**Hand-over after the visit to the regional police flight unit**

They want a battery quadcopter with a gimbal camera, for searches, crashes and crowds. Two officers unload it from a van, fly it and bring it home. They expect to take 30 a year.

What they asked for:

- Ready to fly, without mission equipment: 4.9 kg.
- At that mass, 36 minutes in the hover with something left in the battery.
- The van's chargers suit 21.6 V lithium-ion packs and put back 490 W, so the hover should draw no more than that.
- Two equipment units of 0.9 kg each, 1.8 kg in all. Each unit has four M4 screws on 40 x 15 mm. The pair share one M8 A-coded four-pin lead (IEC 61076-2-104) for fused battery voltage and a serial line.
- It travels with its propellers on, in a bay 1.25 m square and 250 mm high.
- Live full HD picture. The camera must look from 40° above the horizon to straight down, and 150° to either side of the nose. The horizon must stay level while the aircraft flies sideways.
- Level landings at 1.2 m/s with both units on, without damage.
- Fresh battery without tools, with the equipment left on.
- While anyone handles the aircraft, the rotors must be locked out by something on the aircraft itself. A bad contact must never stop them in flight.
- They fly in drizzle and dust.

Their workshop has hand tools and a bench, no more. They expect to change propellers and legs themselves, and want screws they can buy anywhere.

Money: a build cost of about €6,500 each, without the ground station. One-off tooling for the whole project must stay under €3,000, because nobody will promise a second year. If weight and money pull apart, they would rather hear about it than pay for it unasked.

Processes and suppliers are open.

## Design

**What the flight asks**

With both units on, the aircraft should weigh 6.7 kg, or 66 N. Three cases size it: full thrust, a loaded landing at 1.2 m/s, and 36 minutes of hover. The tooling limit matters as much, because a single injection mould for a canopy would use it up.

**Propellers that fit the van**

The bay would take 570 mm propellers with 110 mm between discs, but they would touch both walls. Propellers of 470 mm, on motors 650 mm apart in front and 580 mm behind, make the aircraft 1,120 mm wide and 1,056 mm long. The wider front pair leaves 180 mm between its discs, through which the camera looks up.

Lifting 48 N over 0.69 m² of disc takes 255 W ideally. At 54% from battery to air, plus 18 W for electronics, that is 490 W. Propellers of 381 mm would need about 650 W at the mass found below, and 432 Wh with 15% in reserve would last only 34 minutes.

Each motor gives 32 N at 5,300 rpm and 22 A. At 300 rpm/V that is 0.70 N m, against a peak of 0.78. Loaded hover takes 0.37 N m, against 0.45 rated. Full throttle on a full pack would take 29 A, or about 0.9 N m, so each controller is set to hold the current to 23 A, or 0.73 N m, without cutting out. Two 5 x 11 x 5 bearings carry each shaft.

**Camera at the nose, battery through the middle**

Under the belly, the camera head would see nothing above the horizon and would block the battery's way out. It is also 148 mm tall from bracket to ball, so the belly would have to rise 25 mm and the aircraft would nearly fill the bay's height. The head therefore hangs ahead of the nose.

The battery balances it: 0.37 kg x 194 mm against 2.0 kg x 38 mm. A pack hung wholly under the belly would reach down to 65 mm above the ground, level with the camera. Under the canopy, every change would mean taking the canopy off. So the pack passes up through both decks, with its underside 114 mm above the ground.

It holds 24 cells of type 21700, six in series and four in parallel: 21.6 V, 20 Ah, 432 Wh. A funnel 4 mm wider all round leads it in. Two latches catch it, two captive thumb screws draw it tight, and its lead is plugged by hand. The equipment stations lie on either side, with clinch nuts in the lower deck.

**Two flat decks**

A moulded carbon hull would be lightest, but needs moulds. Two laser-cut plates of 2 mm aluminium 7075-T6, 25 mm apart, need none and take pressed-in nuts. Carbon sheet would save about 0.19 kg of their 0.43 kg, at a higher price. The cost aim decides for aluminium.

**Arms that ring below the rotors**

Each arm is a bought carbon tube, 18 mm outside and 16 inside. At the root a turned aluminium sleeve is held by a cross bolt and, 32 mm further in, a clamp. Full thrust loads the clamp with 32 N x 343 mm / 32 mm = 343 N. Across the dowel hole the tube sees about 90 MPa on average, even if the sleeve carried nothing. The peak at the hole's edge is higher, and has still to be set against the tube maker's strength figure.

Stiffness is the harder question. Hover turns the rotors 56 to 65 times a second. The rear arms are 242 mm long against 335, so the same tube would ring about 1.6 times as fast there. The rear tubes are therefore a 70 GPa fabric lay-up, the front ones 110 GPa. All four should then ring between 33 and 47 Hz, an estimate still to be tested.

The motor cups are sintered nylon. A 2 mm aluminium ring spreads the motor screws' force, and a pin through cup and tube keeps the motor upright while the glue sets.

**Legs as springs**

Rigid legs would pass the shock on to the camera. Each leg is a strip of 301 spring steel, 20 x 2.5 mm, bent no tighter than 15 mm inside. Composite would weigh about a third of the 74 g, but needs a mould. Loaded and at 1.4 m/s, the estimate is 1,080 MPa, more than the 965 that full-hard strip is sure to spring back from; at 1.2 m/s it is about 930. The ball has 17 mm under it, but only 14 with its lens ring turned steeply down, and should sink 12 to 16, so the autopilot turns the camera ahead before a landing. At 1.2 m/s, on ground where the feet slide, it sinks about 10 mm, so the shock is 1.2² / 0.010 = 144 m/s², or 15 g. Where they grip, the legs give less and the shock is harder.

**Three axes and no slip ring**

Pan and tilt alone would let the horizon lean whenever the aircraft banks, so a roll axis joins them. All three are direct-drive motors with hollow shafts. The leads run through the shafts and twist, and stops end the pan at 171°.

- Tilt: a ball of 0.15 kg, 1 mm out of balance, asks 1.5 N mm of 20 rated. A tungsten weight and slots beside the camera trim it.
- Roll: 0.21 kg, 2 mm out, asks 4.1 N mm of 50.
- Pan: the yoke and roll motor sit behind the axis. With the aircraft leaning 20°, they ask about 0.10 kg x 9.81 x 55 mm x sin 20° = 18 N mm of 50.

In a landing, 0.31 kg at 15 g puts 46 N on the pan motor's bearings. Four silicone dampers hang the head, each with a safety pin through it. Housing, yoke, arm and ball are sintered nylon, which allows closed cable ducts without tooling.

**Power, heat and the button**

Four 40 A controllers lie between the decks, in moving air. At 29 A each they would take 122 A with all else, and the battery plug allows only 100 steadily. Held to 23 A each, they take 4 x 23 + 6 = 98 A at most. That is still 1.6 times the motors' rated torque, so the autopilot keeps full throttle to short bursts. The radio and the video encoder give off up to 9 W, which a bridge of bare aluminium leads to two finned sinks in the roof. A fan would draw in drizzle and dust, and would wear.

A switch in the motor rail could fail in flight. Instead, a latching button is to gate the throttle signals, and the autopilot to hold that gate open in the air. The button lies 97 mm from the nearest propeller tips, so it only readies the rotors; they are started from the ground.

With a single 5 V lead, one bad contact would stop the autopilot and all four rotors. It therefore has two 5 V supplies, each with its own converter, fuse and lead, and checks both before a start. Plug-in terminals on a controller could stop its rotor in the same way, so the power and motor leads are soldered there.

The compass sits in the canopy's nose, away from the power leads. The hover current should make about 7 microtesla there, against 100 under the roof cover.

**Shells and leads**

Canopy, lower body, tail and roof cover are sintered nylon, mostly 1.6 mm thick, and painted. Foam gaskets squeezed by a third seal the canopy, the roof cover and the sinks. Three motor leads run inside each tube, and the power leads between the decks. Many plugs on a board differ in their number of ways, against swaps. Some share their number of ways, among them the two rear throttle plugs. These have still to be marked, and their pins laid out so that a swap burns nothing.

**Assembly and repair**

Nuts, spacers, nose block and controllers go on the lower deck first, then the nylon walls, the glued arms and the power board, all from above. The controllers' leads are soldered and the joints lacquered before the upper deck closes the frame; legs, autopilot, radios, camera head and canopy follow. Propellers go on last, after the button has been tried. A propeller comes off with two M3 screws, a leg with two M4. An arm means lifting the upper deck and unsoldering three motor leads, so it is a job for the maker.

**Check against the brief**

The carbon decks, the composite legs, the gate for the rotor lock-out and the changes that the contacts still need, all named below, aren't in the model that follows. The last two hold up its release.

- Mass 4.9 kg: missed. Decks, shells and screws 0.81, arms 0.42, motors 0.71, propellers 0.14, legs 0.29, electronics 0.42, head 0.37 and battery 2.0 make 5.16 kg. Carbon decks, with nuts glued in because pressing would crack the sheet, and composite legs should recover it, for more money: 5.16 - 0.19 - 0.19 = 4.78 kg. That leaves 0.12 kg for the second 5 V converter and for the second battery plug and lead named below, to be confirmed on the scales. Will the police pay for them, and for the legs' mould?
- Hover at 490 W: missed, about 530 W at 5.16 kg. At 4.78 kg it would be about 475 W, and at 4.9 kg the whole 490. The 54% behind both is an estimate, so the draw must still be measured.
- 36 minutes: met by calculation, 432 Wh x 0.85 / 530 W = 42 minutes.
- Equipment, 2 x 0.9 kg: met; 128 N of thrust is 1.9 times the loaded weight. Each side has four M4 nuts on 40 x 15 mm, and one M8 A-coded four-pin socket gives battery voltage behind a 2 A fuse and a serial line. The M8 socket sits between the left unit's screws, so that unit must leave room for the plug.
- Van bay: met, 1,120 x 1,056 x 220 mm.
- View: missed in part. The axes travel 45° up, 125° down and 170° to either side, but toward the sides and the rear, arms, propellers and belly cover part of the upward view, and any lean toward the view comes off the 45°. The front legs stand in the picture about 125° off the nose. Can the police accept turning the aircraft when something is in the way, and less upward view while it leans?
- Level horizon: met up to 40° of bank.
- Full HD live picture: camera and encoder are chosen for it; to be tested on the link.
- Landing at 1.2 m/s: not shown. The 930 MPa is an estimate, only 4% under the limit, and like the 15 g it holds for sliding feet. For feet that grip, the legs' stress and the load on the head's bearings and dampers must be worked out before release. Then it is to be tested on the legs that are chosen, with the camera looking ahead, and also on ground where the feet grip. At 2 m/s without equipment, on ground where the feet slide, the ball touches.
- Battery without tools: met, with units that stay clear of the pack and its latches.
- Rotor lock-out: not shown yet. The button and its lead to the power board are drawn, the gate isn't. The front throttle leads bypass that board, so a gate for all four has to be worked out, then tested.
- No stop from a bad contact: missed. One at the button or in a 5 V supply can't stop the rotors, but one in the battery plug or in a throttle lead's plugs still would. The pack needs a second plug and lead in parallel, each checked before a start, and room for them has to be found in the lower deck and on the power board. That costs some weight. The throttle leads must be soldered; as they run from deck to deck, it has to be worked out how the upper deck can then be lifted.
- Drizzle and dust: to be tested. The bay between the decks is open, and the power board and the controllers lie in it. The board and the controllers' soldered joints are therefore sealed with lacquer, all but the plugs' contacts. Vents and a hatch in the upper deck open the bay to the canopy, so the autopilot board needs lacquer too.
- Own repairs: met for propellers and legs, with standard screws and fresh threadlocker.
- Build cost and tooling: not costed; suppliers' prices for 30 a year must be added up before release. Sintered shells, flat laser-cut plates, stock tubes and steel legs serve both.

design.py (build123d, millimetres) builds the pieces and their assembly, and ends with product, the parts list, where each made piece names the folder of its shop programs. Its other words: bodies: what moves as one, the first standing still; joins: how the copies of a body hold; joints: a tree, each at 0 in the pose drawn; cables: drawn only; order: each copy with the way it comes from, and how far; show: about six seconds of the product at work; limbs: a latch, tab or flap that bends as part of its piece; yearly: how many are made in a year; spec: the ratings, loads, sizes and flows of such a product; drives: what moves each axis; tools: tool points with their payload; balances: it walks, flies, swims or balances. Part 1 of 3:

FILE: design.py
"""Police observation quadcopter with a three-axis ball camera. x toward the nose, y to its left, z up."""

import math

from build123d import *


DECK_T = 2
BELLY = 140  # underside of the lower deck
DECK_GAP = 25
FLOOR = BELLY + DECK_T
CEILING = FLOOR + DECK_GAP
DECK_TOP = CEILING + DECK_T
ARM_Z = FLOOR + DECK_GAP / 2
DECK_HALF = [(157, 46), (112, 56), (84, 67), (59, 87), (28, 89), (-13, 92), (-55, 95), (-65, 123), (-103, 137), (-122, 126), (-161, 53), (-167, 36)]
DECK_CORNER = 3
SIDE_SPACER, INNER_SPACER, TAIL_SPACER = (27, 83.5), (-48, 82), (-161, 30)
TAIL_HATCH = [(-100, 47), (-111, 56), (-153, 42.5)]  # leads and fingers reach the power board through it
DECK_VENT, DECK_VENT_SIZE = (-24, 68), (30, 14)
GROMMET_AT, GROMMET, NOSE_GROMMET, GROMMET_LIP = (102, 0), (16, 12, 21), (12, 8, 16), 2  # hole, bore and flange
STATION, HARD_POINTS = (18, 67.5), (40, 15)  # four M4 on either side carry mission equipment, clear of the battery's way
OUTLET_AT, OUTLET_HOLE, OUTLET_THREAD, OUTLET_TAIL = (26, STATION[1]), 10.2, 10, 10  # M8 A-coded socket for that equipment, IEC 61076-2-104
CLEAR = {2: 2.4, 2.5: 2.9, 3: 3.4, 4: 4.5}  # clearance holes
CLINCH_HOLE = {3: 4.2, 4: 5.4}
INSERT_L = 4
PLAY = 0.5  # on the diameter of whatever fits a sintered piece
WALL = 1.6
SPACER_AF = 5.5

# Lower body and tail bulkhead
LEDGE = 1.5  # the decks stand this far over the walls
BODY_H = DECK_GAP - 0.4
SIDE_FROM = -54
SIDE_WINDOWS = [(-13, 5), (23, 31)]
RIBS_X, RIB_T, RIB_SILL, RIB_WAY = (INNER_SPACER[0], 12), 3, 10, (50.5, 76)
FLANGE_W, FLANGE_T = 6, 1.5  # inside the side walls
TAIL_TO = -126
FUNNEL, FUNNEL_H, GUIDE_H = 4, 8, 46  # mouth and height of the battery's guide
BUTTON_RIB = (26.2, 28.4, 10)  # from, to and depth of the rib that takes a push on the button
BUTTON_OFFSET, BUTTON_BACK, BUTTON_D, BUTTON_PAD, BUTTON_L = 19, 1.5, 8, 3, 16  # beside the front right sleeve

# Canopy stations: x and half width at the rim, then x, half width and height at the roof
CANOPY = [(-156, 46, -153, 43, 28), (-55, 90, -78, 62, 33), (-13, 87, -52, 61, 36), (27, 81, 0, 57, 36),
          (74, 70, 56, 48, 36), (111, 55.5, 108, 27, 32.5), (115, 54.5, 114, 27, 30.5), (134, 50, 133, 28, 17.5), (138, 49, 137, 29, 14),
          (146, 47.5, 145.5, 38, 4), (156, 46, 155.5, 44, 3.8)]
CANOPY_SKIRT, CANOPY_CREASE, ROOF_H, ROOF_T = 2.8, 4, 36, 1.7
NOSE_SOLID = 142  # the lip is solid from here on
RIM_W, GASKET_T, RIM_GAP = 4, 2, 1.3  # the rim stops on its pads, and squeezes the foam gasket by a third
LUG_D, LUG_H, PAD_D, LUG_HOLE = 9.5, 3.5, 5.8, 3.8
NOSE_SCREW = (151, 17)

# Roof cover over the satellite receiver
COVER_X, COVER_FLANGE, COVER_BASE, COVER_TOP, COVER_H = 3.5, (63, 72), (59, 68), (52, 61), 14
COVER_SCREWS, COVER_FLANGE_T, COVER_LIP, COVER_GASKET_W = (42, 53), 2.4, 1, 3
GROUND_PLATE, GROUND_T, RECEIVER, RECEIVER_SCREWS = 45, 1, 40, 30
RECEIVER_LEAD, RECEIVER_HOLE = (0, -12), 13

# Compass, in the canopy's nose: the hover current makes 7 microtesla there, and 100 under the roof cover
COMPASS, COMPASS_X, COMPASS_H, COMPASS_SCREW_Y = (18, 26, 1.6), 103, 26, 9

# Radio bridge and heat sinks
SINK, SINK_AT, SINK_BASE, SINK_H = 40, (-98, 25.5), 6, 24.5
SINK_GAP, SINK_COLLAR_W, SINK_COLLAR_T = 2, 3, 4  # the canopy squeezes a foam collar round each sink by a third
FINS, FIN_T = 8, 1.5
FIN_PITCH = (SINK - FIN_T) / (FINS - 1)
SINK_SCREW_X, SINK_SCREW_PITCH = -SINK / 2 + (FIN_T + FIN_PITCH) / 2, 20
BRIDGE_T, BRIDGE_R, BRIDGE_H, BRIDGE_HALF, BRIDGE_FOOT = 2, 2, 26, 54, 65.5
BRIDGE_X, BRIDGE_TONGUE = (-100, -74), [(-100, 49), (-122, 49), (-142, 39)]  # the collars lie wholly on its flat top
BRIDGE_SCREWS_X, BRIDGE_SCREW_Y = (-94, -80), 61
RADIO, RADIO_X, RADIO_MOUTH = (39, 27, 12), -130.5, 4
RADIO_SOCKETS = {"supply": (11.5, 8.3), "signal": (-0.5, 10.8), "antenna": (-9.5, 4)}  # place and width on the outer side, mouths down
ANTENNA_AT, ANTENNA_HOLE, SMA, ANTENNA_L = (-150, 48), 6.5, 6.35, 42  # SMA bulkhead jack, 1/4-36

# Arms: motor axis, heading toward the body, distance to the root sleeve, propeller angle, sense of rotation
FRONT_ROOT, REAR_ROOT = 335, 242
ROTOR_X, FRONT_Y, REAR_Y = 293, 325, 290
ARMS = {"front right": (ROTOR_X, -FRONT_Y, 130, FRONT_ROOT, 26, 1), "front left": (ROTOR_X, FRONT_Y, -130, FRONT_ROOT, 66, -1),
        "rear left": (-ROTOR_X, REAR_Y, -40, REAR_ROOT, 102, 1), "rear right": (-ROTOR_X, -REAR_Y, 40, REAR_ROOT, 172, -1)}
# The tubes are carbon, the short rear ones of a softer fabric lay-up, so that all four arms ring below the rotors' speed in hover.
TUBE_D, TUBE_FROM = 18, 35
TUBE_BORE = 16
DOWEL_D, DOWEL_BORE, DOWEL_L = 6, 4.2, 24  # clocks the tube in its sleeve, and keeps the cross bolt off the motor leads
PIN_PLAY = 0.03  # of dowel and cup pin in their reamed holes: the motor stands upright within a third of a degree
SLEEVE_D, SLEEVE_L, SLEEVE_BORE, SLEEVE_LIP, SLEEVE_MOUTH = 26, 46, 18.2, 1, 15
SPIGOT_D, SPIGOT_FROM, CROSS_BOLT = 21, 36, 8
CLAMP_L, CLAMP_W, CLAMP_SLIT, CLAMP_BOLTS = 35, 8, 0.6, 27
EDGE = 0.4  # broken edges and lead-ins

# Motor cup, about the point where the tube's axis meets the motor's
CUP_D, CUP_WALL, CUP_LOW, CUP_HIGH, CUP_FLOOR, CUP_EDGE = 68, 2, -13.5, 15.5, 2.5, 4
SOCKET = [(20, 50, 26.4), (31, 40, 26.4), (42, 33, 26), (54, 30, 25.4), (67, 29, 25)]  # distance, width, height
SOCKET_BORE, SOCKET_WAY, CUP_PIN, PIN_D, PIN_L = 18.4, 14, 55, 3, 24
MOTOR_SEAT, MOTOR_PAD, MOTOR_GRIP, DRAIN = -3.5, 38, 4, 12
RING_D, RING_BORE, RING_T = 33, 14, 2  # spreads the motor screws' force over the nylon

# Outrunner 5010, about the middle of its mounting face
BELL_D, BELL_RIM, MOTOR_H, MOTOR_BASE_D, MOTOR_BASE_T, MOTOR_PCD = 57, 18, 27, 49, 5, 25
STATOR_D, STATOR_BORE, STATOR_Z, SLOTS, SPOKES, SPOKE_W = 50, 32, (6, 16.5), 24, 8, 3
MOTOR_SHAFT, MOTOR_BEARING, MOTOR_BEARINGS_Z = 5, (11, 5), (0.5, 14)  # two 685 bearings
HUB_D, HUB_T, STUD_D, STUD_L, PROP_SCREWS = 18, 4, 4, 5, 12
CAP_D, CAP_T, CAP_BORE = 20, 2, 4.1

# Propeller sections: radius, leading edge (y, z), trailing edge (y, z), thickness
BLADE_ROOT = [(8, 8.5, 2, -8.5, 2, 3.6), (20, 9.5, 3.4, -8.5, 1.2, 3.8), (32, 12, 5, -10.5, -0.5, 3.6), (45, 16, 6.5, -21, -4, 3.2), (57, 19, 7.5, -31, -6.5, 3)]
BLADE_OUTER = [BLADE_ROOT[-1], (80, 20, 7.5, -28, -5, 2.8), (110, 19.5, 7, -21.5, -2, 2.4), (145, 17, 6.5, -14.5, 0.5, 2), (188, 12, 6.5, -9.5, 3, 1.6), (229, 7, 6.5, -6, 4.5, 1.2)]
BLADE_TIP = [BLADE_OUTER[-1], (235, 2, 6, -5, 4.8, 0.8)]

FRONT_LEG, REAR_LEG = (124, 98, 50), (-187, 80, 160)  # foot, and the way the leg splays
LEG_W, LEG_T, LEG_BOW, LEG_BOW_ANGLE, LEG_STRAIGHT, LEG_TAB, LEG_CORNER = 20, 2.5, 155, 43, 5, 29, 3
LEG_KNEE = 6.5 * LEG_T  # six thicknesses inside
LEG_SIN, LEG_COS = math.sin(math.radians(LEG_BOW_ANGLE)), math.cos(math.radians(LEG_BOW_ANGLE))
LEG_FOOT = BELLY - LEG_T / 2 - LEG_BOW * LEG_SIN - LEG_STRAIGHT * LEG_COS - LEG_KNEE * (1 - LEG_SIN)
LEG_REACH = LEG_BOW * (1 - LEG_COS) + LEG_STRAIGHT * LEG_SIN + LEG_KNEE * LEG_COS
LEG_HOLES = (9, 22)  # along the tab

# Battery: 21700 cells, six in series and four in parallel
CELL_D, CELL_L, CELL_PITCH, CELLS = 21.2, 70.2, 22.5, (6, 4)
PACK_X, PACK_BOTTOM, PACK_ROOM, BAY_PLAY = -38, 114, 12, 0.6
STRIP_T, HOLDER_H, SHELF_HALF, SHELF_Y = 0.5, 8, 55, (41.5, 46)
CELL_Z = WALL + STRIP_T  # above the pack's underside
HEADROOM, CELL_SHOULDER = 1, 0.6
PACK_H = CELL_L + 2 * CELL_Z + HEADROOM
PACK_SEAT, HOOD_FLANGE, EAR_H = BELLY - PACK_BOTTOM, 2.5, 7.5
PACK_SPLIT = PACK_SEAT - HOOD_FLANGE
PACK_WALL = (CELLS[1] - 1) * CELL_PITCH / 2 + PACK_ROOM + WALL  # half the pack's width
BAY = PACK_ROOM + WALL + BAY_PLAY  # from the outer cells' axes
PACK_TAIL, PACK_TAIL_HALF, EARS = -78.5, 28, (190, 62)
THUMB_AT, THUMB_HOLE, THUMB_L, THUMB_THREAD, THUMB_NECK, THUMB_SHOULDER = [(88, 24), (-88, -24)], 5.2, 18, 6, 3, 23  # the heads lie below the tub
WASHER, WASHER_T, WAVE_T = (4.3, 9), 0.8, 0.5
RETAINER, RETAINER_SEAT = (3.1, 7.5, 0.8), 3.5  # keeps a thumb screw and its washers in the ear
HOOD_SCREWS = [(84, 8), (84, -22), (-84, -8), (-84, 22)]
LATCH_X, LATCH_W, LATCH_ROOT, LATCH_BARB, LATCH_NOSE, LATCH_PLAY, LATCH_RIBS = 3, 20, 4.5, 1.5, 5, 0.3, (15.5, 19, 22.5)
LATCH_TAPER, LATCH_LEDGE = 1, 4.5  # the arm is thicker at its root, and the fingers pull on a ledge at its foot
LATCH_Y, LATCH_Z = PACK_WALL + BAY_PLAY + FUNNEL - LATCH_PLAY / 2, PACK_SEAT + DECK_T + LATCH_PLAY  # the arm's outer face, and the barb's underside
GUARD = (7, 52, 18)  # protection board
GUARD_X = PACK_TAIL + WALL + GUARD[0] / 2
PIGTAIL_Y, PIGTAIL_D, PIGTAIL_GRIP, GAUGE_Y, GAUGE_D = 3, 5.3, 4, 23, 2.2  # the leads are potted in collars under the tub
PLUG, PLUG_AT, PLUG_NOSE, PLUG_GRIP = (12, 26), (-145, 10), 9.5, 18  # plugged by hand, once the pack is home
PLUG_PIN, PLUG_PIN_D, PLUG_SIGNAL, PLUG_SIGNAL_D = 7, 6, 3, 0.8
TAB_Y, TAB_L, LINK_R, WELD_SLIT, BALANCE_WAY = (6, 20), 13, 7, (6, 1), (-64.5, 0)

# Boards and controllers
POWER_BOARD, POWER_X, POWER_HOLES, POWER_POST, POWER_T = (43, 92), -132.5, [(12.5, 35), (-17, 35)], 15, 2
PILOT_BOARD, PILOT_X, PILOT_HOLES, PILOT_T, MOUNT_D, MOUNT_H = 50, 62, 30.5, 1.6, 8, 10
GIMBAL_BOARD, GIMBAL_DIAGONAL, GIMBAL_T, GIMBAL_BOARD_Z = 50, 47, 1.2, 7  # it lies chips down, with every socket on top
GIMBAL_WAY, GIMBAL_HOLES, GIMBAL_SOCKET_R = 12, [(14, 14), (-14, -14)], 12
ESC, ESC_SCREWS, FRONT_ESC, REAR_ESC = (50, 25, 11), 36, (105, 15.5), (-78, 67)
SIDE_SOCKET, TOP_SOCKET, SMALL_SOCKET = (5, 10.8, 4.3), (4.3, 10.8, 4.2), (5, 8, 2.9)  # JST GH and SH, six ways
WIDE_SIDE_SOCKET, WIDE_TOP_SOCKET, WIDE_SMALL_SOCKET = (5, 15.8, 4.3), (4.3, 15.8, 4.2), (5, 12, 2.9)  # GH and SH, ten ways
NARROW_SIDE_SOCKET, NARROW_TOP_SOCKET, NARROW_SMALL_SOCKET = (5, 9.5, 4.3), (4.3, 8.3, 4.2), (5, 7, 2.9)  # GH with five and four ways, SH with five
SEVEN_WAY_SOCKET, NINE_WAY_SOCKET = (5, 12, 4.3), (5, 14.5, 4.3)  # GH with seven and nine ways
CONTROLLER_PADS_X, CONTROLLER_PADS_Y, LEAD_HOLE, PIN_HOLE_PLAY = (-11, -5, 1, 7), 27, 2.4, 0.3  # rear pair, then front pair
# Sockets on each board: x, y and the way that the mouth faces
POWER_SOCKETS = {"right controller": (-14.5, -42, -90), "button": (-0.8, -42.5, -90), "left controller": (-14.5, 42, 90), "outlet": (-2.5, 42, 90), "head": (12, 42, 90)}
POWER_TOP_SOCKETS = {"autopilot": (-2, -34.5, -90), "radio": (6, 20.8, -90), "encoder": (-12.5, -20.5, -90), "link": (-2, 34.5, -90)}
PILOT_SOCKETS = {"power": (-7, -21.5, -90), "receiver": (6.4, -21.5, -90), "radio": (-7.5, 21.5, 90), "controllers": (21.5, 6.2, 0), "head": (21.5, -6.2, 0), "link": (7, 21.5, 90)}
GIMBAL_SOCKETS, GIMBAL_FEED = {"pan": 45, "roll": 135, "camera": 225, "tilt": 315}, (-21, -1, 180)  # angles round the cable way, and the one at the rear edge

# Nose block and bracket
NOSE_X, NOSE_HALF, NOSE_CORNER, BRACKET_PLAY = (146, 157), 44, 1, 0.2
NOSE_POCKETS, NOSE_POCKET_H, NOSE_POCKET_DEPTH, NOSE_POCKET_R = [(0, 24), (31.5, 19), (-31.5, 19)], 19, 9, 3.5
NOSE_WAY, NOSE_WAY_Z, NOSE_TAP, NOSE_DRILL = NOSE_GROMMET[0], 12.8, 7.5, 10
BRACKET_X, BRACKET_HALF, BRACKET_CORNER, BRACKET_SCREW = (131, 224), 31, 6, (137, 14)

# Camera head
PAN_X, PAN_POSE, HEAD_Z, TILT_X = 194, -22, 58, 6
DAMPERS, DAMPER_HOLE, DAMPER_BALL, DAMPER_H = 44, 6, 9, 8
DAMPER_HEAD, DAMPER_BORE, SAFETY_D, SAFETY_TRAVEL = 1.2, 3, 7.5, 1.5  # a pin through each damper catches the head if the damper tears
TRAY, TRAY_FLOOR, TRAY_TOP, TRAY_WALL, DRUM_D = 60, (4, 6), 10.5, 1.4, 47  # heights above the pan motor's mounting face
LID_TOP, LID_T, LID_SEAT, LID_WAY, CURB = 12.5, 1.2, 10.3, 8, 1.3  # lid and curb shut the gimbal board in
TRAY_DRAINS = (53, 27)
PAN_FACE = CEILING - DECK_T - DAMPER_H - TRAY_FLOOR[1]
BULKHEAD, BULKHEAD_WAY = 2, 13
STOP_R, STOP_RIB, STOP_PEG = 18.3, 2, 3.5  # rib and peg end the pan at 171 degrees, before the leads wind up
STOP_TAB, STOP_ARC = 8, (55, 95)  # tab and horns end the roll at 42 degrees
# Gimbal motors: diameter, height, screw circle, thread, bore, shaft, bearing
LARGE_MOTOR, SMALL_MOTOR = (35, 18, 19, 2.5, 7, 10, 15), (28, 16, 16, 2, 4, 6, 10)
MOTOR_PLATE = 4.5
YOKE_TOP, YOKE_HUB, YOKE_W, YOKE_EDGE = PAN_FACE - LARGE_MOTOR[1] - HEAD_Z, 10, 26, 3
YOKE_SIDE = [(-10, 74.5), (-25, 74.5), (-67, 34), (-71, 14), (-60, 14), (-58, 27), (-19, 65.5), (-10, 65.5)]
YOKE_WAY = [(3, 73), (-24, 72.5), (-65, 33), (-68, 17), (-69.5, 17), (-69.5, 5), (-64.2, 5), (-64.2, 10), (-60.5, 28), (-21, 67), (3, 67)]
ROLL_DRUM_D, ROLL_DRUM_X, ROLL_FACE, YOKE_CAP_T = 39, (-71.5, -44.5), -62, 1.5
ROLL_BULKHEAD = 7  # carries the ball's weight from the roll motor into the yoke's arm
ROLL_ARM_X = ROLL_FACE + LARGE_MOTOR[1]
ROLL_ARM_T, ROLL_DISC, ROLL_ARM_H, DUCT_H = 3, 34, 22, 6
ROLL_ARM_PLAN = [(-44, -6), (-38, -6), (-36, -3), (-36, 0), (-16, 20), (-16, 34.3), (-33, 28.6), (-44, 15)]
ROLL_ARM_DUCT = [(-42.6, -3.5), (-37.2, -3.5), (-37.2, 0), (-35.5, 12), (-32.3, 19.6), (-28, 22.5), (-17, 22.5), (-17, 32), (-32.2, 27.3), (-42.6, 14.3)]
BALL_D, BALL_SCREW_R, BALL_SCREW_ANGLES, BALL_SCREW_SEAT = 82, 33, (45, -45, 115, -115), -19.5
# The ball's left side is a cap that stands still on the roll arm. The shell turns beside it, closed, with a lip behind the gap
BALL_WALL, BALL_GAP, BALL_LIP, BALL_LIP_H, TILT_FACE, TILT_SEAT = 18.5, 0.7, (60, 62.4), 3.5, 33, 2.5
TILT_RANGE, TILT_STOP_R, TILT_STOP_ANGLE = (-45, 125), (23, 29.5), 93.5  # two ribs in the cap meet a peg 2 degrees past the range
BALL_FACE, BALL_MOUTH = (35.4, 37.3), 29
BEZEL_D, BEZEL_FRONT, BEZEL_BACK, BEZEL_FLANGE, BEZEL_CONE, APERTURE = 34, 41, 33.6, 32, 28, 16
WINDOW_D, WINDOW_T, WINDOW_X = 20, 1.5, 37.5
CAMERA, CAMERA_X, LENS_D, CAMERA_SCREWS = (30, 20, 24), -3, 18, 16
CAMERA_SOCKETS, CAMERA_SOCKET_Z = {"lead": (-1, 8), "video": (1, 3)}, (3, 8)  # on its back: up or down, and width
CRADLE_T, CRADLE_SCREW_Z, CRADLE_SLIDE = 2, 17, 4
WEIGHT_D, WEIGHT_X, WEIGHT_Y = 12, -16, (-31, -15)  # balances lens and tilt motor

ON_FLOOR = (Align.CENTER, Align.CENTER, Align.MIN)


def both(*points):
    """Each point, and its mirror image on the right side."""
    return [(x, side * y) for x, y in points for side in (1, -1)]


def ring(half):
    """An anticlockwise outline from its left half, which runs from nose to tail."""
    return [(x, -y) for x, y in half[::-1]] + list(half)


def inset(corners, by):
    """An anticlockwise outline, moved inward."""
    moved = []
    for before, corner, after in zip(corners[-1:] + corners, corners, corners[1:] + corners[:1]):
        a, b = (Vector(corner) - Vector(before)).normalized(), (Vector(after) - Vector(corner)).normalized()
        moved.append(tuple(Vector(corner) + Vector(0, 0, 1).cross(a + b) * by / (1 + a.dot(b)))[:2])
    return moved


def grid(dx, dy, x=0, y=0):
    return [(x + i * dx / 2, y + j * dy / 2) for i in (1, -1) for j in (1, -1)]


def polar(radius, angle):
    return radius * math.cos(math.radians(angle)), radius * math.sin(math.radians(angle))


def bolt_circle(d):
    return [polar(d / 2, 45 + 90 * k) for k in range(4)]


def plan(place, x=0, y=0):
    """Where a point of a placed piece lies, seen from above."""
    return tuple((place * Pos(x, y)).position)[:2]


def rods(d, z0, z1, at=((0, 0),), mode=Mode.ADD, plane=Plane.XY):
    """Upright cylinders from z0 to z1, in the part that is being built."""
    with Locations(*[plane.location * Pos(x, y, (z0 + z1) / 2) for x, y in at]):
        Cylinder(d / 2, abs(z1 - z0), mode=mode)


def bores(d, z0, z1, at=((0, 0),), plane=Plane.XY):
    rods(d, z0, z1, at, Mode.SUBTRACT, plane)


def block(xs, ys, zs, mode=Mode.ADD):
    with Locations((sum(xs) / 2, sum(ys) / 2, sum(zs) / 2)):
        Box(abs(xs[1] - xs[0]), abs(ys[1] - ys[0]), abs(zs[1] - zs[0]), mode=mode)


def holes(d, at):
    """Round holes in the sketch that is being built."""
    with Locations(*at):
        Circle(d / 2, mode=Mode.SUBTRACT)


ALONG_X = Plane.YZ  # its z is x
ALONG_Y = Plane(origin=(0, 0, 0), x_dir=(1, 0, 0), z_dir=(0, 1, 0))  # its z is y

# Frames of the arms, roots and legs, and the places that the decks share with them
ARM_FRAMES = [Pos(x, y, ARM_Z) * Rot(0, 0, heading) for x, y, heading, *_ in ARMS.values()]
ROOT_FRAMES = [frame * Pos(arm[3], 0) for frame, arm in zip(ARM_FRAMES, ARMS.values())]
CLAMP_FRAMES = [root * Pos(SPIGOT_FROM + CLAMP_W / 2, 0) for root in ROOT_FRAMES]
LEG_FRAMES = [Pos(x, side * y) * Rot(0, 0, side * angle) for x, y, angle in (FRONT_LEG, REAR_LEG) for side in (-1, 1)]
BUTTON_FRAME = ROOT_FRAMES[0] * Pos(-BUTTON_BACK, BUTTON_OFFSET) * Rot(0, -90, 0)
CROSS_BOLTS = [plan(root, CROSS_BOLT) for root in ROOT_FRAMES]
CLAMP_BOLT_PLACES = [plan(clamp, 0, side * CLAMP_BOLTS / 2) for clamp in CLAMP_FRAMES for side in (1, -1)]
LEG_SCREWS = [plan(leg, -LEG_REACH - along) for leg in LEG_FRAMES for along in LEG_HOLES]
SPACERS = both(SIDE_SPACER, TAIL_SPACER, INNER_SPACER)
CANOPY_SCREWS = both(SIDE_SPACER, TAIL_SPACER, NOSE_SCREW)
ESC_PLACES = both(FRONT_ESC, REAR_ESC)
ESC_SCREW_PLACES = [(x + end * ESC_SCREWS / 2, y) for x, y in ESC_PLACES for end in (1, -1)]
POWER_POSTS = both(*[(POWER_X + x, y) for x, y in POWER_HOLES])
PLUG_PINS = [(PLUG_AT[0] - POWER_X, PLUG_AT[1] + side * PLUG_PIN) for side in (1, -1)]  # on the power board: plus, minus
PLUG_SIGNALS = [(PLUG_AT[0] - POWER_X + side * PLUG_SIGNAL, PLUG_AT[1]) for side in (1, -1)]  # the gauge's clock and data
PILOT_MOUNTS = grid(PILOT_HOLES, PILOT_HOLES, PILOT_X)
BRIDGE_SCREWS = both(*[(x, BRIDGE_SCREW_Y) for x in BRIDGE_SCREWS_X])
SINK_SCREWS = both(*[(SINK_AT[0] + SINK_SCREW_X, SINK_AT[1] + side * SINK_SCREW_PITCH / 2) for side in (1, -1)])
THUMB_SCREWS = [(PACK_X + x, y) for x, y in THUMB_AT]
PAYLOAD_NUTS = both(*grid(*HARD_POINTS, *STATION))
COMPASS_SCREWS = both((COMPASS_X, COMPASS_SCREW_Y))
LID_SCREWS = [(x, -y) for x, y in GIMBAL_HOLES]
CELL_PLACES = [((i - (CELLS[0] - 1) / 2) * CELL_PITCH, (j - (CELLS[1] - 1) / 2) * CELL_PITCH) for i in range(CELLS[0]) for j in range(CELLS[1])]
BALL_SCREWS = [polar(BALL_SCREW_R, angle) for angle in BALL_SCREW_ANGLES]


# ---- Airframe ----

def deck_outline(ledge=0):
    with BuildSketch() as outline:
        Polygon(*inset(ring(DECK_HALF), ledge), align=None)
        if not ledge:
            fillet(outline.vertices(), DECK_CORNER)
    return outline.sketch


def pack_outline(radius, x=0):
    """The outline that keeps this distance from the outer cells' axes."""
    with BuildSketch() as outline:
        with Locations((x, 0)):
            RectangleRounded((CELLS[0] - 1) * CELL_PITCH + 2 * radius, (CELLS[1] - 1) * CELL_PITCH + 2 * radius, radius)
    return outline.sketch


def deck_blank(bay):
    """What both decks share: outline, battery bay, vents, and the holes for arms, spacers and nose."""
    with BuildSketch() as blank:
        add(deck_outline())
        add(pack_outline(bay, PACK_X), mode=Mode.SUBTRACT)
        holes(CLEAR[4], CROSS_BOLTS)
        holes(CLEAR[3], CLAMP_BOLT_PLACES + SPACERS + both(NOSE_SCREW))
        with Locations(*both(DECK_VENT)):
            SlotOverall(*DECK_VENT_SIZE, mode=Mode.SUBTRACT)
    return blank.sketch


def make_lower_deck():
    with BuildPart() as deck:
        with BuildSketch():
            add(deck_blank(BAY + FUNNEL))
            holes(CLINCH_HOLE[4], LEG_SCREWS + THUMB_SCREWS + PAYLOAD_NUTS)
            holes(CLEAR[3], ESC_SCREW_PLACES + POWER_POSTS)
            holes(ANTENNA_HOLE, both(ANTENNA_AT))
            holes(OUTLET_HOLE, [OUTLET_AT])
            with Locations(PLUG_AT):
                RectangleRounded(PLUG[0] + 2, PLUG[1] + 2, 1.5, mode=Mode.SUBTRACT)
        extrude(amount=DECK_T)
    return deck.part


def make_upper_deck():
    with BuildSketch() as hatch:
        Polygon(*ring(TAIL_HATCH), align=None)
        fillet(hatch.vertices().sort_by(Axis.X)[:4], DECK_CORNER)
    with BuildPart() as deck:
        with BuildSketch():
            add(deck_blank(BAY + WALL + PLAY))
            add(hatch.sketch, mode=Mode.SUBTRACT)
            holes(CLINCH_HOLE[3], BRIDGE_SCREWS)
            holes(CLEAR[3], PILOT_MOUNTS + both(BRACKET_SCREW))
            holes(GROMMET[0], [GROMMET_AT])
        extrude(amount=DECK_T)
    return deck.part


def wall_outline(width=WALL):
    with BuildSketch() as wall:
        add(deck_outline(LEDGE))
        add(deck_outline(LEDGE + width), mode=Mode.SUBTRACT)
    return wall.sketch


def side_walls(width):
    """From the rear arms to the front ones."""
    with BuildSketch() as walls:
        add(wall_outline(width))
        with Locations((SIDE_FROM, 0)):
            Rectangle(DECK_HALF[2][0] - 6 - SIDE_FROM, 300, align=(Align.MIN, Align.CENTER), mode=Mode.INTERSECT)
        with Locations(*[Pos(*plan(root)) * Rot(0, 0, arm[2]) for root, arm in zip(ROOT_FRAMES[:2], ARMS.values())]):
            Rectangle(30, SLEEVE_D + 0.6, mode=Mode.SUBTRACT)
    return walls.sketch


def make_lower_body():
    """Side walls, ribs and the guide of the battery bay, in one piece. The guide stands up through the upper deck."""
    posts = both(SIDE_SPACER, INNER_SPACER)
    with BuildPart() as body:
        with BuildSketch():
            add(side_walls(WALL))
            with Locations(*[(x, 0) for x in RIBS_X]):
                Rectangle(RIB_T, 200)
            with Locations(*posts):
                Circle(4.6)
            with Locations(Pos(*plan(ROOT_FRAMES[0], -BUTTON_BACK)) * Rot(0, 0, ARMS["front right"][2])):
                for start, depth in ((SLEEVE_D / 2 + 0.3, BUTTON_PAD), (BUTTON_RIB[0], BUTTON_RIB[2])):
                    with Locations((0, start)):
                        Rectangle(depth, BUTTON_RIB[1] - start, align=Align.MIN)
            add(deck_outline(LEDGE), mode=Mode.INTERSECT)
        extrude(amount=BODY_H)
        for radius, mode in ((BAY + WALL, Mode.ADD), (BAY, Mode.SUBTRACT)):
            for z, more in ((0, FUNNEL), (FUNNEL_H, 0), (GUIDE_H, 0)):
                with BuildSketch(Plane.XY.offset(z)):
                    add(pack_outline(radius + more, PACK_X))
            loft(ruled=True, mode=mode)
        with BuildSketch(Plane.XY, Plane.XY.offset(BODY_H - FLANGE_T)):
            add(side_walls(FLANGE_W))
        extrude(amount=FLANGE_T)
        with BuildSketch():
            with Locations(*posts[2:]):
                Circle(3.5)
            with Locations(*posts[:2]):
                RegularPolygon((SPACER_AF + PLAY) / 2, 6, major_radius=False)
        extrude(amount=BODY_H, mode=Mode.SUBTRACT)
        for side in (1, -1):
            for xs in SIDE_WINDOWS:
                block(xs, (side * 84, side * 100), (FLANGE_T, BODY_H - FLANGE_T), Mode.SUBTRACT)
            for x in RIBS_X:
                block((x - RIB_T, x + RIB_T), [side * y for y in RIB_WAY], (RIB_SILL, BODY_H), Mode.SUBTRACT)  # the leads are laid in from above
            block([PACK_X + LATCH_X + end * (LATCH_W / 2 + 1) for end in (1, -1)], (0, side * (LATCH_Y + 2 * WALL)), (0, LATCH_NOSE + 1.5), Mode.SUBTRACT)  # room for a latch
        button = Plane(Pos(0, 0, -FLOOR) * BUTTON_FRAME)
        rods(BUTTON_D + 3.2, -BUTTON_PAD, 0, plane=button)
        bores(BUTTON_D + PLAY, -BUTTON_PAD, 0, plane=button)
    return body.part


def make_tail_bulkhead():
    """Closes the tail between the decks, and lets the cooling air out"""
    with BuildPart() as tail:
        with BuildSketch():
            add(wall_outline())
            with Locations((TAIL_TO, 0)):
                Rectangle(60, 300, align=(Align.MAX, Align.CENTER), mode=Mode.INTERSECT)
            with Locations(*both(TAIL_SPACER)):
                Circle(4.5)
                RegularPolygon((SPACER_AF + PLAY) / 2, 6, major_radius=False, rotation=30, mode=Mode.SUBTRACT)
        extrude(amount=BODY_H)
        with BuildSketch(Plane.YZ.offset(TAIL_SPACER[0])):
            with Locations((0, BODY_H / 2)), GridLocations(6, 0, 7, 1):
                SlotOverall(16, 3, rotation=90)
        extrude(amount=-10, mode=Mode.SUBTRACT)
    return tail.part


def canopy_section(station, low, skirt, crease):
    """One flat section of the canopy, leaning from its rim to its roof."""
    rim_x, rim_y, roof_x, roof_y, high = station
    lean = lambda z: rim_x + (roof_x - rim_x) * (z - RIM_GAP) / (high - RIM_GAP)
    half = [(lean(low), rim_y, low), (lean(skirt), rim_y, skirt), (roof_x, roof_y, high)]
    section = Face(Wire.make_polygon(half + [(x, -y, z) for x, y, z in half[::-1]]))
    return section.fillet_2d(crease, section.vertices().group_by(Axis.Z)[-1])


def canopy_rim(start=0):
    corners = ring([station[:2] for station in CANOPY[::-1]])
    with BuildSketch() as rim:
        Polygon(*inset(corners, start), align=None)
        Polygon(*inset(corners, RIM_W), align=None, mode=Mode.SUBTRACT)
    return rim.sketch


def sink_outline(margin):
    with BuildSketch() as outline:
        RectangleRounded(SINK + 2 * margin, SINK + 2 * margin, margin)
    return outline.sketch


def make_canopy():
    """Keeps drips and dust off the avionics; they are cooled from below, through the open bay between the decks."""
    room = [(rim_x, rim_y - 2, roof_x, roof_y - 1.2, high - ROOF_T) for rim_x, rim_y, roof_x, roof_y, high in CANOPY[:-2]]
    for k, shift in ((0, WALL), (-3, -0.6), (-2, -0.8), (-1, -1)):  # the walls keep their thickness where they are steep
        room[k] = (room[k][0] + shift, room[k][1] + 0.5 * (k == 0), room[k][2] + shift, *room[k][3:])
    room.append((NOSE_SOLID + 0.5, room[-1][1] - 1, NOSE_SOLID, room[-1][3] + 5, 5.5))
    cover_screws = grid(*COVER_SCREWS, COVER_X)
    with BuildPart() as canopy:
        loft([canopy_section(station, RIM_GAP, CANOPY_SKIRT, CANOPY_CREASE) for station in CANOPY], ruled=True)
        with BuildPart(mode=Mode.SUBTRACT):
            loft([canopy_section(station, 0, CANOPY_SKIRT - 0.5, CANOPY_CREASE - WALL) for station in room], ruled=True)
            with BuildSketch(Plane.XY.offset(BRIDGE_H + PLAY)) as wells:
                with Locations(*both(SINK_AT)):
                    add(sink_outline(SINK_GAP + 2))
            extrude(wells.sketch, amount=SINK_H, mode=Mode.SUBTRACT)
        with BuildSketch(Plane.XY.offset(RIM_GAP)):
            add(canopy_rim(0.8))
        extrude(amount=1.4)
        rods(LUG_D, RIM_GAP, LUG_H, CANOPY_SCREWS[:4])
        for x, y in both(TAIL_SPACER):
            block((x, CANOPY[0][0] + 1), (y - LUG_D / 2, y + LUG_D / 2), (RIM_GAP, LUG_H))
        rods(PAD_D, 0, RIM_GAP, CANOPY_SCREWS)
        bores(6.6, LUG_H, 12, CANOPY_SCREWS)
        bores(LUG_HOLE, 0, LUG_H, CANOPY_SCREWS)
        for x, y in both(SINK_AT):  # each well has a lead-in for its foam collar
            for z, margin in ((0, SINK_COLLAR_W + 0.2), (PLAY + 1, SINK_GAP), (SINK_H, SINK_GAP)):
                with BuildSketch(Plane((x, y, BRIDGE_H + z))):
                    add(sink_outline(margin))
            loft(ruled=True, mode=Mode.SUBTRACT)
        rods(9, ROOF_H - 3, ROOF_H - 1, cover_screws)
        bores(6.5 + PLAY, ROOF_H - 0.8, ROOF_H + 1, cover_screws)  # the cover's bosses stand in these
        bores(CLEAR[2.5], ROOF_H - 4, ROOF_H + 1, cover_screws + [(COVER_X + end * RECEIVER_SCREWS / 2, 0) for end in (1, -1)])
        bores(RECEIVER_HOLE, ROOF_H - 4, ROOF_H + 1, [(COVER_X + RECEIVER_LEAD[0], RECEIVER_LEAD[1])])
        rods(7, COMPASS_H, COMPASS_H + 6, COMPASS_SCREWS)
        bores(3.5, COMPASS_H, COMPASS_H + INSERT_L + 1.2, COMPASS_SCREWS)
    return canopy.part


def make_canopy_gasket():
    with BuildPart() as gasket:
        with BuildSketch():
            add(canopy_rim())
            with Locations(*CANOPY_SCREWS):
                Circle(LUG_D / 2)
            for x, y in both(TAIL_SPACER):
                with Locations((x, y)):
                    Rectangle(CANOPY[0][0] + 1 - x, LUG_D, align=(Align.MIN, Align.CENTER))
            holes(PAD_D + 0.4, CANOPY_SCREWS)
        extrude(amount=GASKET_T)
    return gasket.part


def make_sink_collar():
    with BuildPart() as collar:
        with BuildSketch():
            add(sink_outline(SINK_COLLAR_W))
            Rectangle(SINK, SINK, mode=Mode.SUBTRACT)
        extrude(amount=SINK_COLLAR_T)
    return collar.part


def cover_outline(margin):
    with BuildSketch() as outline:
        RectangleRounded(COVER_FLANGE[0] - 2 * margin, COVER_FLANGE[1] - 2 * margin, 5 - margin)
    return outline.sketch


def make_cover_gasket():
    with BuildPart() as gasket:
        with BuildSketch():
            add(cover_outline(COVER_LIP + PLAY / 2))
            add(cover_outline(COVER_LIP + PLAY / 2 + COVER_GASKET_W), mode=Mode.SUBTRACT)
        extrude(amount=GASKET_T)
    return gasket.part


def make_roof_cover():
    with BuildPart() as cover:
        for z, size in ((0, COVER_BASE), (COVER_H, COVER_TOP)):
            with BuildSketch(Plane.XY.offset(z)):
                RectangleRounded(*size, 4)
        loft()
        fillet(cover.edges().group_by(Axis.Z)[-1], 2)
        extrude(cover_outline(0), amount=COVER_FLANGE_T)
        extrude(cover_outline(COVER_LIP), amount=RIM_GAP, mode=Mode.SUBTRACT)  # rebate for the gasket
        for z, size in ((0, COVER_BASE), (COVER_H - WALL, COVER_TOP)):
            with BuildSketch(Plane.XY.offset(z)):
                RectangleRounded(size[0] - 2 * WALL, size[1] - 2 * WALL, 3)
        loft(mode=Mode.SUBTRACT)
        rods(6.5, -0.8, COVER_H - 1, grid(*COVER_SCREWS))
        bores(3.5, -0.8, INSERT_L + 1.5, grid(*COVER_SCREWS))
    return cover.part


def make_ground_plate():
    with BuildPart() as plate:
        with BuildSketch():
            RectangleRounded(GROUND_PLATE, GROUND_PLATE, 3)
            holes(CLEAR[2.5], [(end * RECEIVER_SCREWS / 2, 0) for end in (1, -1)])
            holes(RECEIVER_HOLE, [RECEIVER_LEAD])
        extrude(amount=GROUND_T)
    return plate.part


def make_radio_bridge():
    """Stands over the battery, and leads the radios' heat to the sinks."""
    middle, top = BRIDGE_HALF - BRIDGE_T / 2, BRIDGE_H - BRIDGE_T / 2
    with BuildPart() as bridge:
        with BuildSketch(Plane.YZ.offset(BRIDGE_X[0])):
            with BuildLine():
                FilletPolyline((-BRIDGE_FOOT, BRIDGE_T / 2), (-middle, BRIDGE_T / 2), (-middle, top), (middle, top), (middle, BRIDGE_T / 2), (BRIDGE_FOOT, BRIDGE_T / 2), radius=BRIDGE_R + BRIDGE_T / 2)
            trace(line_width=BRIDGE_T)
        extrude(amount=BRIDGE_X[1] - BRIDGE_X[0], dir=(1, 0, 0))
        with BuildSketch(Plane.XY.offset(BRIDGE_H - BRIDGE_T)):
            Polygon(*ring(BRIDGE_TONGUE), align=None)
        extrude(amount=BRIDGE_T, dir=(0, 0, 1))
        bores(CLEAR[3], 0, BRIDGE_H, BRIDGE_SCREWS + SINK_SCREWS)
    return bridge.part


def sink_section():
    """Corners of the extruded comb, as (x, z)."""
    corners = [(-SINK / 2, 0), (SINK / 2, 0)]
    for k in range(FINS):
        x = SINK / 2 - k * FIN_PITCH
        corners += [(x, SINK_BASE), (x, SINK_H), (x - FIN_T, SINK_H), (x - FIN_T, SINK_BASE)]
    return corners[:2] + corners[3:-1]


def make_heat_sink():
    with BuildPart() as sink:
        with BuildSketch(Plane.XZ):
            Polygon(*sink_section(), align=None)
        extrude(amount=SINK / 2, both=True)
        bores(3, 0, SINK_BASE, both((SINK_SCREW_X, SINK_SCREW_PITCH / 2)))
    return sink.part


def make_nose_block():
    """About the middle of its lower rear edge."""
    depth, screws = NOSE_X[1] - NOSE_X[0], both((NOSE_SCREW[0] - NOSE_X[0], NOSE_SCREW[1]))
    with BuildPart() as nose:
        with BuildSketch(Plane.YZ) as face:
            Rectangle(2 * NOSE_HALF, DECK_GAP, align=(Align.CENTER, Align.MIN))
            chamfer(face.vertices(), NOSE_CORNER)
            with Locations((0, NOSE_WAY_Z)):
                Circle(NOSE_WAY / 2, mode=Mode.SUBTRACT)
        extrude(amount=depth)
        block((0, depth), (-BRACKET_HALF - BRACKET_PLAY, BRACKET_HALF + BRACKET_PLAY), (DECK_GAP - DECK_T, DECK_GAP), Mode.SUBTRACT)  # seat of the bracket
        with BuildSketch(Plane.YZ):
            for y, width in NOSE_POCKETS:
                with Locations((y, (DECK_GAP - DECK_T) / 2)):
                    RectangleRounded(width, NOSE_POCKET_H, NOSE_POCKET_R)
        extrude(amount=NOSE_POCKET_DEPTH, mode=Mode.SUBTRACT)
        for z, way in ((0, 1), (DECK_GAP - DECK_T, -1)):
            bores(3, z, z + way * NOSE_TAP, screws)
            bores(2.5, z, z + way * NOSE_DRILL, screws)
    return nose.part


def make_nose_bracket():
    with BuildPart() as bracket:
        with BuildSketch() as plate:
            with Locations((sum(BRACKET_X) / 2, 0)):
                Rectangle(BRACKET_X[1] - BRACKET_X[0], 2 * BRACKET_HALF)
            chamfer(plate.vertices(), BRACKET_CORNER)
            fillet(plate.vertices(), 2)
            holes(CLEAR[3], both(NOSE_SCREW))
            holes(CLINCH_HOLE[3], both(BRACKET_SCREW))
            holes(DAMPER_HOLE, grid(DAMPERS, DAMPERS, PAN_X))
        extrude(amount=DECK_T)
    return bracket.part


def make_leg():
    """About its foot; it splays toward +x."""
    with BuildPart() as leg:
        with BuildSketch(Plane.XZ):
            with BuildLine():
                foot = Line((0, 0), (0, LEG_FOOT))
                bow = JernArc(foot @ 1, foot % 1, LEG_BOW, LEG_BOW_ANGLE)
                straight = Line(bow @ 1, bow @ 1 + (bow % 1) * LEG_STRAIGHT)
                knee = JernArc(straight @ 1, straight % 1, LEG_KNEE, 90 - LEG_BOW_ANGLE)
                Line(knee @ 1, knee @ 1 + (knee % 1) * LEG_TAB)
            trace(line_width=LEG_T)
        extrude(amount=LEG_W / 2, both=True)
        ends = leg.edges().filter_by(Axis.X).group_by(Axis.Z)[0] + leg.edges().filter_by(Axis.Z).group_by(Axis.X)[0]
        fillet(ends, LEG_CORNER)
        bores(CLEAR[4], BELLY - LEG_T, BELLY, [(-LEG_REACH - along, 0) for along in LEG_HOLES])
    return leg.part


# ---- Arms and rotors ----

def tube_length(root):
    return root + SLEEVE_L - SLEEVE_LIP - TUBE_FROM


def arm_tube(root):
    """Along x, from the end in the motor cup. It comes cut to length, with both holes reamed in one jig."""
    with BuildPart() as tube:
        with BuildSketch(Plane.YZ):
            Circle(TUBE_D / 2)
            Circle(TUBE_BORE / 2, mode=Mode.SUBTRACT)
        extrude(amount=tube_length(root))
        bores(PIN_D + PIN_PLAY, -TUBE_D, TUBE_D, [(CUP_PIN - TUBE_FROM, 0)])
        bores(DOWEL_D + PIN_PLAY, -TUBE_D, TUBE_D, [(root + CROSS_BOLT - TUBE_FROM, 0)])
    return tube.part


def make_front_tube():
    return arm_tube(FRONT_ROOT)


def make_rear_tube():
    return arm_tube(REAR_ROOT)


def make_root_sleeve():
    """Along x, from its outer end. Its flats lie on the decks and keep the motor upright."""
    outer, spigot, bore, mouth, stop = SLEEVE_D / 2, SPIGOT_D / 2, SLEEVE_BORE / 2, SLEEVE_MOUTH / 2, SLEEVE_L - SLEEVE_LIP
    with BuildPart() as sleeve:
        with BuildSketch():
            Polygon((0, bore + EDGE), (EDGE, bore), (stop, bore), (stop, mouth), (SLEEVE_L - EDGE, mouth), (SLEEVE_L, mouth + EDGE), (SLEEVE_L, spigot - EDGE),
                    (SLEEVE_L - EDGE, spigot), (SPIGOT_FROM, spigot), (SPIGOT_FROM, outer - EDGE), (SPIGOT_FROM - EDGE, outer), (EDGE, outer), (0, outer - EDGE), align=None)
        revolve(axis=Axis.X)
        block((0, SLEEVE_L), (-SLEEVE_D, SLEEVE_D), (-DECK_GAP / 2, DECK_GAP / 2), Mode.INTERSECT)
        bores(DOWEL_D + PIN_PLAY, -SLEEVE_D, SLEEVE_D, [(CROSS_BOLT, 0)])
    return sleeve.part


def make_clamp_half():
    """The upper half, about the sleeve's axis."""
    with BuildPart() as clamp:
        with BuildSketch(Plane.YZ) as side:
            with Locations((0, CLAMP_SLIT / 2)):
                Rectangle(CLAMP_L, (DECK_GAP - CLAMP_SLIT) / 2, align=(Align.CENTER, Align.MIN))
            chamfer(side.vertices(), EDGE)
            Circle(SPIGOT_D / 2, mode=Mode.SUBTRACT)
        extrude(amount=CLAMP_W / 2, both=True)
        bores(CLEAR[3], 0, DECK_GAP, both((0, CLAMP_BOLTS / 2)))
    return clamp.part


def make_motor_cup():
    end, floor, screws = SOCKET[-1][0], CUP_LOW + CUP_FLOOR, bolt_circle(MOTOR_PCD)
    with BuildPart() as cup:
        rods(CUP_D, CUP_LOW, CUP_HIGH)
        fillet(cup.edges().group_by(Axis.Z)[0], CUP_EDGE)
        for x, width, height in SOCKET:
            with BuildSketch(Plane.YZ.offset(x)):
                Ellipse(width / 2, height / 2)
        loft()
        fillet(cup.faces().sort_by(Axis.X)[-1].edges(), 1.2)
        with BuildPart(mode=Mode.SUBTRACT) as room:
            rods(CUP_D - 2 * CUP_WALL, floor, CUP_HIGH + 1)
            fillet(room.edges().group_by(Axis.Z)[0], CUP_EDGE - CUP_WALL)
        rods(MOTOR_PAD, floor, MOTOR_SEAT)
        for y in (-9, 9):
            block((MOTOR_PAD / 2 - 4, CUP_D / 2 - 2.5), (y - 1, y + 1), (floor, MOTOR_SEAT - 0.5))  # ribs to the socket
        bores(DRAIN, CUP_LOW, MOTOR_SEAT)
        bores(5, CUP_LOW, floor, [polar(24, angle) for angle in (90, 180, 270)])  # drains
        bores(CLEAR[3], CUP_LOW, MOTOR_SEAT, screws)
        bores(RING_D + PLAY, CUP_LOW, MOTOR_SEAT - MOTOR_GRIP)
        bores(SOCKET_WAY, CUP_D / 2 - 5, end, plane=ALONG_X)
        bores(SOCKET_BORE, TUBE_FROM, end, plane=ALONG_X)
        with Locations(Plane.YZ.offset(end - 0.3)):
            Cone(SOCKET_BORE / 2, SOCKET_BORE / 2 + 0.6, 0.6, mode=Mode.SUBTRACT)
        bores(PIN_D + PIN_PLAY, CUP_LOW, CUP_HIGH, [(CUP_PIN, 0)])
    return cup.part


def make_backing_ring():
    with BuildPart() as backing:
        with BuildSketch():
            Circle(RING_D / 2)
            holes(RING_BORE, [(0, 0)])
            holes(CLEAR[3], bolt_circle(MOTOR_PCD))
        extrude(amount=RING_T)
    return backing.part


def make_motor_base():
    outside, width = MOTOR_BEARING
    with BuildPart() as base:
        with BuildSketch():
            Circle(MOTOR_BASE_D / 2)
            holes(16, [polar(MOTOR_BASE_D / 2, angle) for angle in (90, 180, 270)])
            holes(3, bolt_circle(MOTOR_PCD))
        extrude(amount=MOTOR_BASE_T)
        rods(outside + 5, 0, MOTOR_BEARINGS_Z[1] + width)
        rods(STATOR_BORE, STATOR_Z[0] + 3, STATOR_Z[1] - 2)
        bores(outside - 1.5, 0, MOTOR_H)
        bores(outside, 0, MOTOR_BEARINGS_Z[0] + width)
        bores(outside, MOTOR_BEARINGS_Z[1], MOTOR_H)
    return base.part


def stator(d, bore, z0, z1, slots):
    with BuildPart() as windings:
        with BuildSketch(Plane.XY.offset(z0)):
            Circle(d / 2)
            Circle(bore / 2, mode=Mode.SUBTRACT)
            with PolarLocations(bore / 2 + 1.5, slots):
                Rectangle(d / 2, 1, align=(Align.MIN, Align.CENTER), mode=Mode.SUBTRACT)
        extrude(amount=z1 - z0)
    return windings.part


def make_motor_windings():
    return stator(STATOR_D, STATOR_BORE, *STATOR_Z, SLOTS)


def make_bearing(bore, outside, width):
    with BuildPart() as bearing:
        rods(outside, 0, width)
        bores(bore + 0.04, 0, width)
        chamfer(bearing.edges().filter_by(GeomType.CIRCLE), 0.15)
    return bearing.part

def make_motor_bell():
    rim, gap, hub, skirt = BELL_D / 2, STATOR_D / 2 + 0.25, HUB_D / 2, MOTOR_BASE_T + 0.5
    with BuildPart() as bell:
        with BuildSketch(Plane.XZ):
            Polygon((gap, skirt), (rim, skirt), (rim, BELL_RIM), (gap + 1, BELL_RIM + 1.5), (hub, MOTOR_H - 1), (hub, MOTOR_H), (0, MOTOR_H), (0, MOTOR_H - 6.5),
                    (hub, MOTOR_H - 6.5), (hub, MOTOR_H - 3.5), (gap, BELL_RIM - 0.7), align=None)
        revolve(axis=Axis.Z)
        with BuildSketch(Plane.XY.offset(BELL_RIM - 1)) as windows:
            Circle(gap - 0.1)
            Circle(hub + 1, mode=Mode.SUBTRACT)
            with PolarLocations(0, SPOKES // 2, 180 / SPOKES, 180):
                Rectangle(BELL_D, SPOKE_W, mode=Mode.SUBTRACT)
            fillet(windows.vertices(), 1.2)
        extrude(amount=MOTOR_H, mode=Mode.SUBTRACT)
        rods(MOTOR_SHAFT, -1.5, MOTOR_H - 6)
        rods(MOTOR_SHAFT + 3, -0.5, 0.3)  # retaining clip
        rods(STUD_D, MOTOR_H, MOTOR_H + STUD_L)
        chamfer(bell.edges().group_by(Axis.Z)[-1], EDGE)
        bores(3, MOTOR_H - 6, MOTOR_H, [(end * PROP_SCREWS / 2, 0) for end in (1, -1)])
    return bell.part


def aerofoil(section, hand):
    radius, lead_y, lead_z, trail_y, trail_z, thick = section
    lead, trail = Vector(radius, hand * lead_y, lead_z), Vector(radius, hand * trail_y, trail_z)
    up = (lead - trail).normalized().cross(Vector(-hand, 0, 0))
    camber = 0.25 * min(1, (radius - BLADE_ROOT[0][0]) / 40)
    shape = [(0.06, 0.6), (0.28, 1), (0.65, 0.7)]  # place along the chord, share of the thickness
    sides = [[lead + (trail - lead) * along + up * thick * share * (camber + side / 2) for along, share in shape] for side in (1, -1)]
    points = [trail + up * 0.2, *sides[0][::-1], lead, *sides[1], trail - up * 0.2]
    return Face(Wire([Edge.make_spline(points, parameters=[0, 3.5, 7.2, 9.4, 10.2, 11, 13.2, 16.9, 20.4]), Edge.make_line(points[-1], points[0])]))


def propeller(hand):
    """About the underside of its hub; hand 1 turns anticlockwise."""
    with BuildPart() as blade:
        for sections in (BLADE_ROOT, BLADE_OUTER, BLADE_TIP):
            loft([aerofoil(section, hand) for section in sections])
    with BuildPart() as prop:
        with BuildSketch():
            SlotOverall(CAP_D + 4, CAP_D)
        extrude(amount=HUB_T)
        with PolarLocations(0, 2):
            add(blade.part)
        bores(STUD_D + 0.05, 0, HUB_T)
        bores(3.2, 0, HUB_T, [(end * PROP_SCREWS / 2, 0) for end in (1, -1)])
    return prop.part


def make_anticlockwise_propeller():
    return propeller(1)


def make_clockwise_propeller():
    return propeller(-1)


def make_propeller_cap():
    with BuildPart() as cap:
        rods(CAP_D, 0, CAP_T)
        chamfer(cap.edges().group_by(Axis.Z)[-1], EDGE)
        bores(CAP_BORE, 0, CAP_T)
        bores(CLEAR[3], 0, CAP_T, [(end * PROP_SCREWS / 2, 0) for end in (1, -1)])
    return cap.part


# ---- Camera head ----

def make_pan_housing():
    """About the pan motor's mounting face: a drum round the motor, under a tray for the gimbal board."""
    _, height, circle, thread, *_ = LARGE_MOTOR
    with BuildPart() as housing:
        with BuildSketch(Plane.XY.offset(TRAY_FLOOR[0])) as tray:
            Rectangle(TRAY, TRAY)
            chamfer(tray.vertices(), BRACKET_CORNER)
            fillet(tray.vertices(), 3)
        extrude(amount=TRAY_TOP - TRAY_FLOOR[0])
        chamfer(housing.edges().group_by(Axis.Z)[0], 0.8)
        with BuildSketch(Plane.XY.offset(TRAY_FLOOR[1])):
            offset(tray.sketch_local, amount=-TRAY_WALL)
        extrude(amount=TRAY_TOP, mode=Mode.SUBTRACT)
        rods(DRUM_D, 0.5 - height, TRAY_FLOOR[0])
        rods(DRUM_D - 2 * WALL + 2 * CURB, TRAY_FLOOR[0], GIMBAL_BOARD_Z)
        bores(DRUM_D - 2 * WALL, BULKHEAD, GIMBAL_BOARD_Z)
        bores(DRUM_D - 2 * WALL, -height, -1)
        block((STOP_R, DRUM_D / 2 - 1), (-STOP_RIB / 2, STOP_RIB / 2), (0.5 - height, -1))
        bores(LARGE_MOTOR[0] + PLAY, -1, 0)  # pilot for the motor
        bores(BULKHEAD_WAY, 0, BULKHEAD)
        bores(CLEAR[thread], 0, BULKHEAD, bolt_circle(circle))
        rods(6.5, BULKHEAD, GIMBAL_BOARD_Z, LID_SCREWS)
        bores(3, GIMBAL_BOARD_Z - INSERT_L - 1.5, GIMBAL_BOARD_Z, LID_SCREWS)
        bores(3, TRAY_FLOOR[0], TRAY_FLOOR[1], grid(*TRAY_DRAINS))
        bores(DAMPER_HOLE, TRAY_FLOOR[0], TRAY_FLOOR[1], grid(DAMPERS, DAMPERS))
        block((-TRAY / 2 - 1, -TRAY / 2 + 2), (-9, 9), (TRAY_FLOOR[1] + 0.5, TRAY_TOP), Mode.SUBTRACT)  # cable way
    return housing.part


def gimbal_outline(margin=0):
    with BuildSketch() as outline:
        Rectangle(GIMBAL_BOARD + 2 * margin, GIMBAL_BOARD + 2 * margin)
        Rectangle(GIMBAL_DIAGONAL + 2 * margin, GIMBAL_DIAGONAL + 2 * margin, rotation=45, mode=Mode.INTERSECT)
    return outline.sketch


def make_pan_lid():
    """About the pan motor's mounting face. Its skirt hangs outside the curb, and its posts clamp the board"""
    skirt, board = TRAY_FLOOR[1] + 0.2, GIMBAL_BOARD_Z + GIMBAL_T
    with BuildPart() as lid:
        with BuildSketch(Plane.XY.offset(skirt)):
            add(gimbal_outline(PLAY + LID_T))
        extrude(amount=LID_TOP - skirt)
        chamfer(lid.edges().group_by(Axis.Z)[-1], EDGE)
        extrude(gimbal_outline(PLAY), amount=LID_TOP - LID_T, mode=Mode.SUBTRACT)
        rods(6.5, board, LID_TOP - LID_T, LID_SCREWS)
        bores(CLEAR[2], board, LID_TOP, LID_SCREWS)
        bores(4.4, LID_SEAT, LID_TOP, LID_SCREWS)
        block((-TRAY / 2, -GIMBAL_BOARD / 2), (-LID_WAY, LID_WAY), (skirt, LID_TOP - LID_T), Mode.SUBTRACT)  # the plug fills this
    return lid.part


def make_yoke():
    """About the point where the pan and roll axes cross. The cables run inside its arm."""
    diameter, _, circle, thread, bore, *_ = LARGE_MOTOR
    back, front = ROLL_DRUM_X
    with BuildPart() as yoke:
        with BuildSketch(Plane.XZ) as side:
            Polygon(*YOKE_SIDE, align=None)
            fillet([v for v in side.vertices() if 20 < v.Y and v.X < -15], 9)
        extrude(amount=YOKE_W / 2, both=True)
        fillet([e for e in yoke.edges() if abs(e.center().Y) > YOKE_W / 2 - 0.1 and e.center().Z > 15 and e.center().X < -11], YOKE_EDGE)
        block((back, ROLL_FACE + 1), (-YOKE_W / 2 + YOKE_EDGE, YOKE_W / 2 - YOKE_EDGE), (10, 15))
        with BuildPart() as hub:
            rods(DRUM_D, YOKE_TOP - YOKE_HUB, YOKE_TOP)
            chamfer(hub.edges().group_by(Axis.Z)[0], EDGE)
        block((-STOP_R - 3, 0.4 - STOP_R), (-STOP_PEG / 2, STOP_PEG / 2), (YOKE_TOP, YOKE_TOP + STOP_PEG))
        rods(ROLL_DRUM_D, back, front, plane=ALONG_X)
        with BuildSketch(ALONG_X.offset(front)):
            for side in (1, -1):
                Polygon((0, 0), *[polar(ROLL_DRUM_D, 180 + side * angle) for angle in STOP_ARC[::side]], align=None)
            Circle(ROLL_DRUM_D / 2, mode=Mode.INTERSECT)
        extrude(amount=ROLL_ARM_T)
        bores(diameter + 1.2, ROLL_FACE + 1, front + ROLL_ARM_T, plane=ALONG_X)
        bores(diameter + PLAY, ROLL_FACE, front, plane=ALONG_X)  # pilot for the motor
        bores(diameter, back, ROLL_FACE - ROLL_BULKHEAD, plane=ALONG_X)
        bores(BULKHEAD_WAY, back, front, plane=ALONG_X)
        bores(CLEAR[thread], back, front, bolt_circle(circle), ALONG_X)
        with BuildSketch(Plane.XZ):
            Polygon(*YOKE_WAY, align=None)
        extrude(amount=3, both=True, mode=Mode.SUBTRACT)
        bores(bore + 1, YOKE_TOP - YOKE_HUB + 2, YOKE_TOP)
        bores(CLEAR[thread], YOKE_TOP - YOKE_HUB, YOKE_TOP, bolt_circle(circle))
        bores(5.2, YOKE_TOP - YOKE_HUB, YOKE_TOP - 4.5, bolt_circle(circle))
    return yoke.part
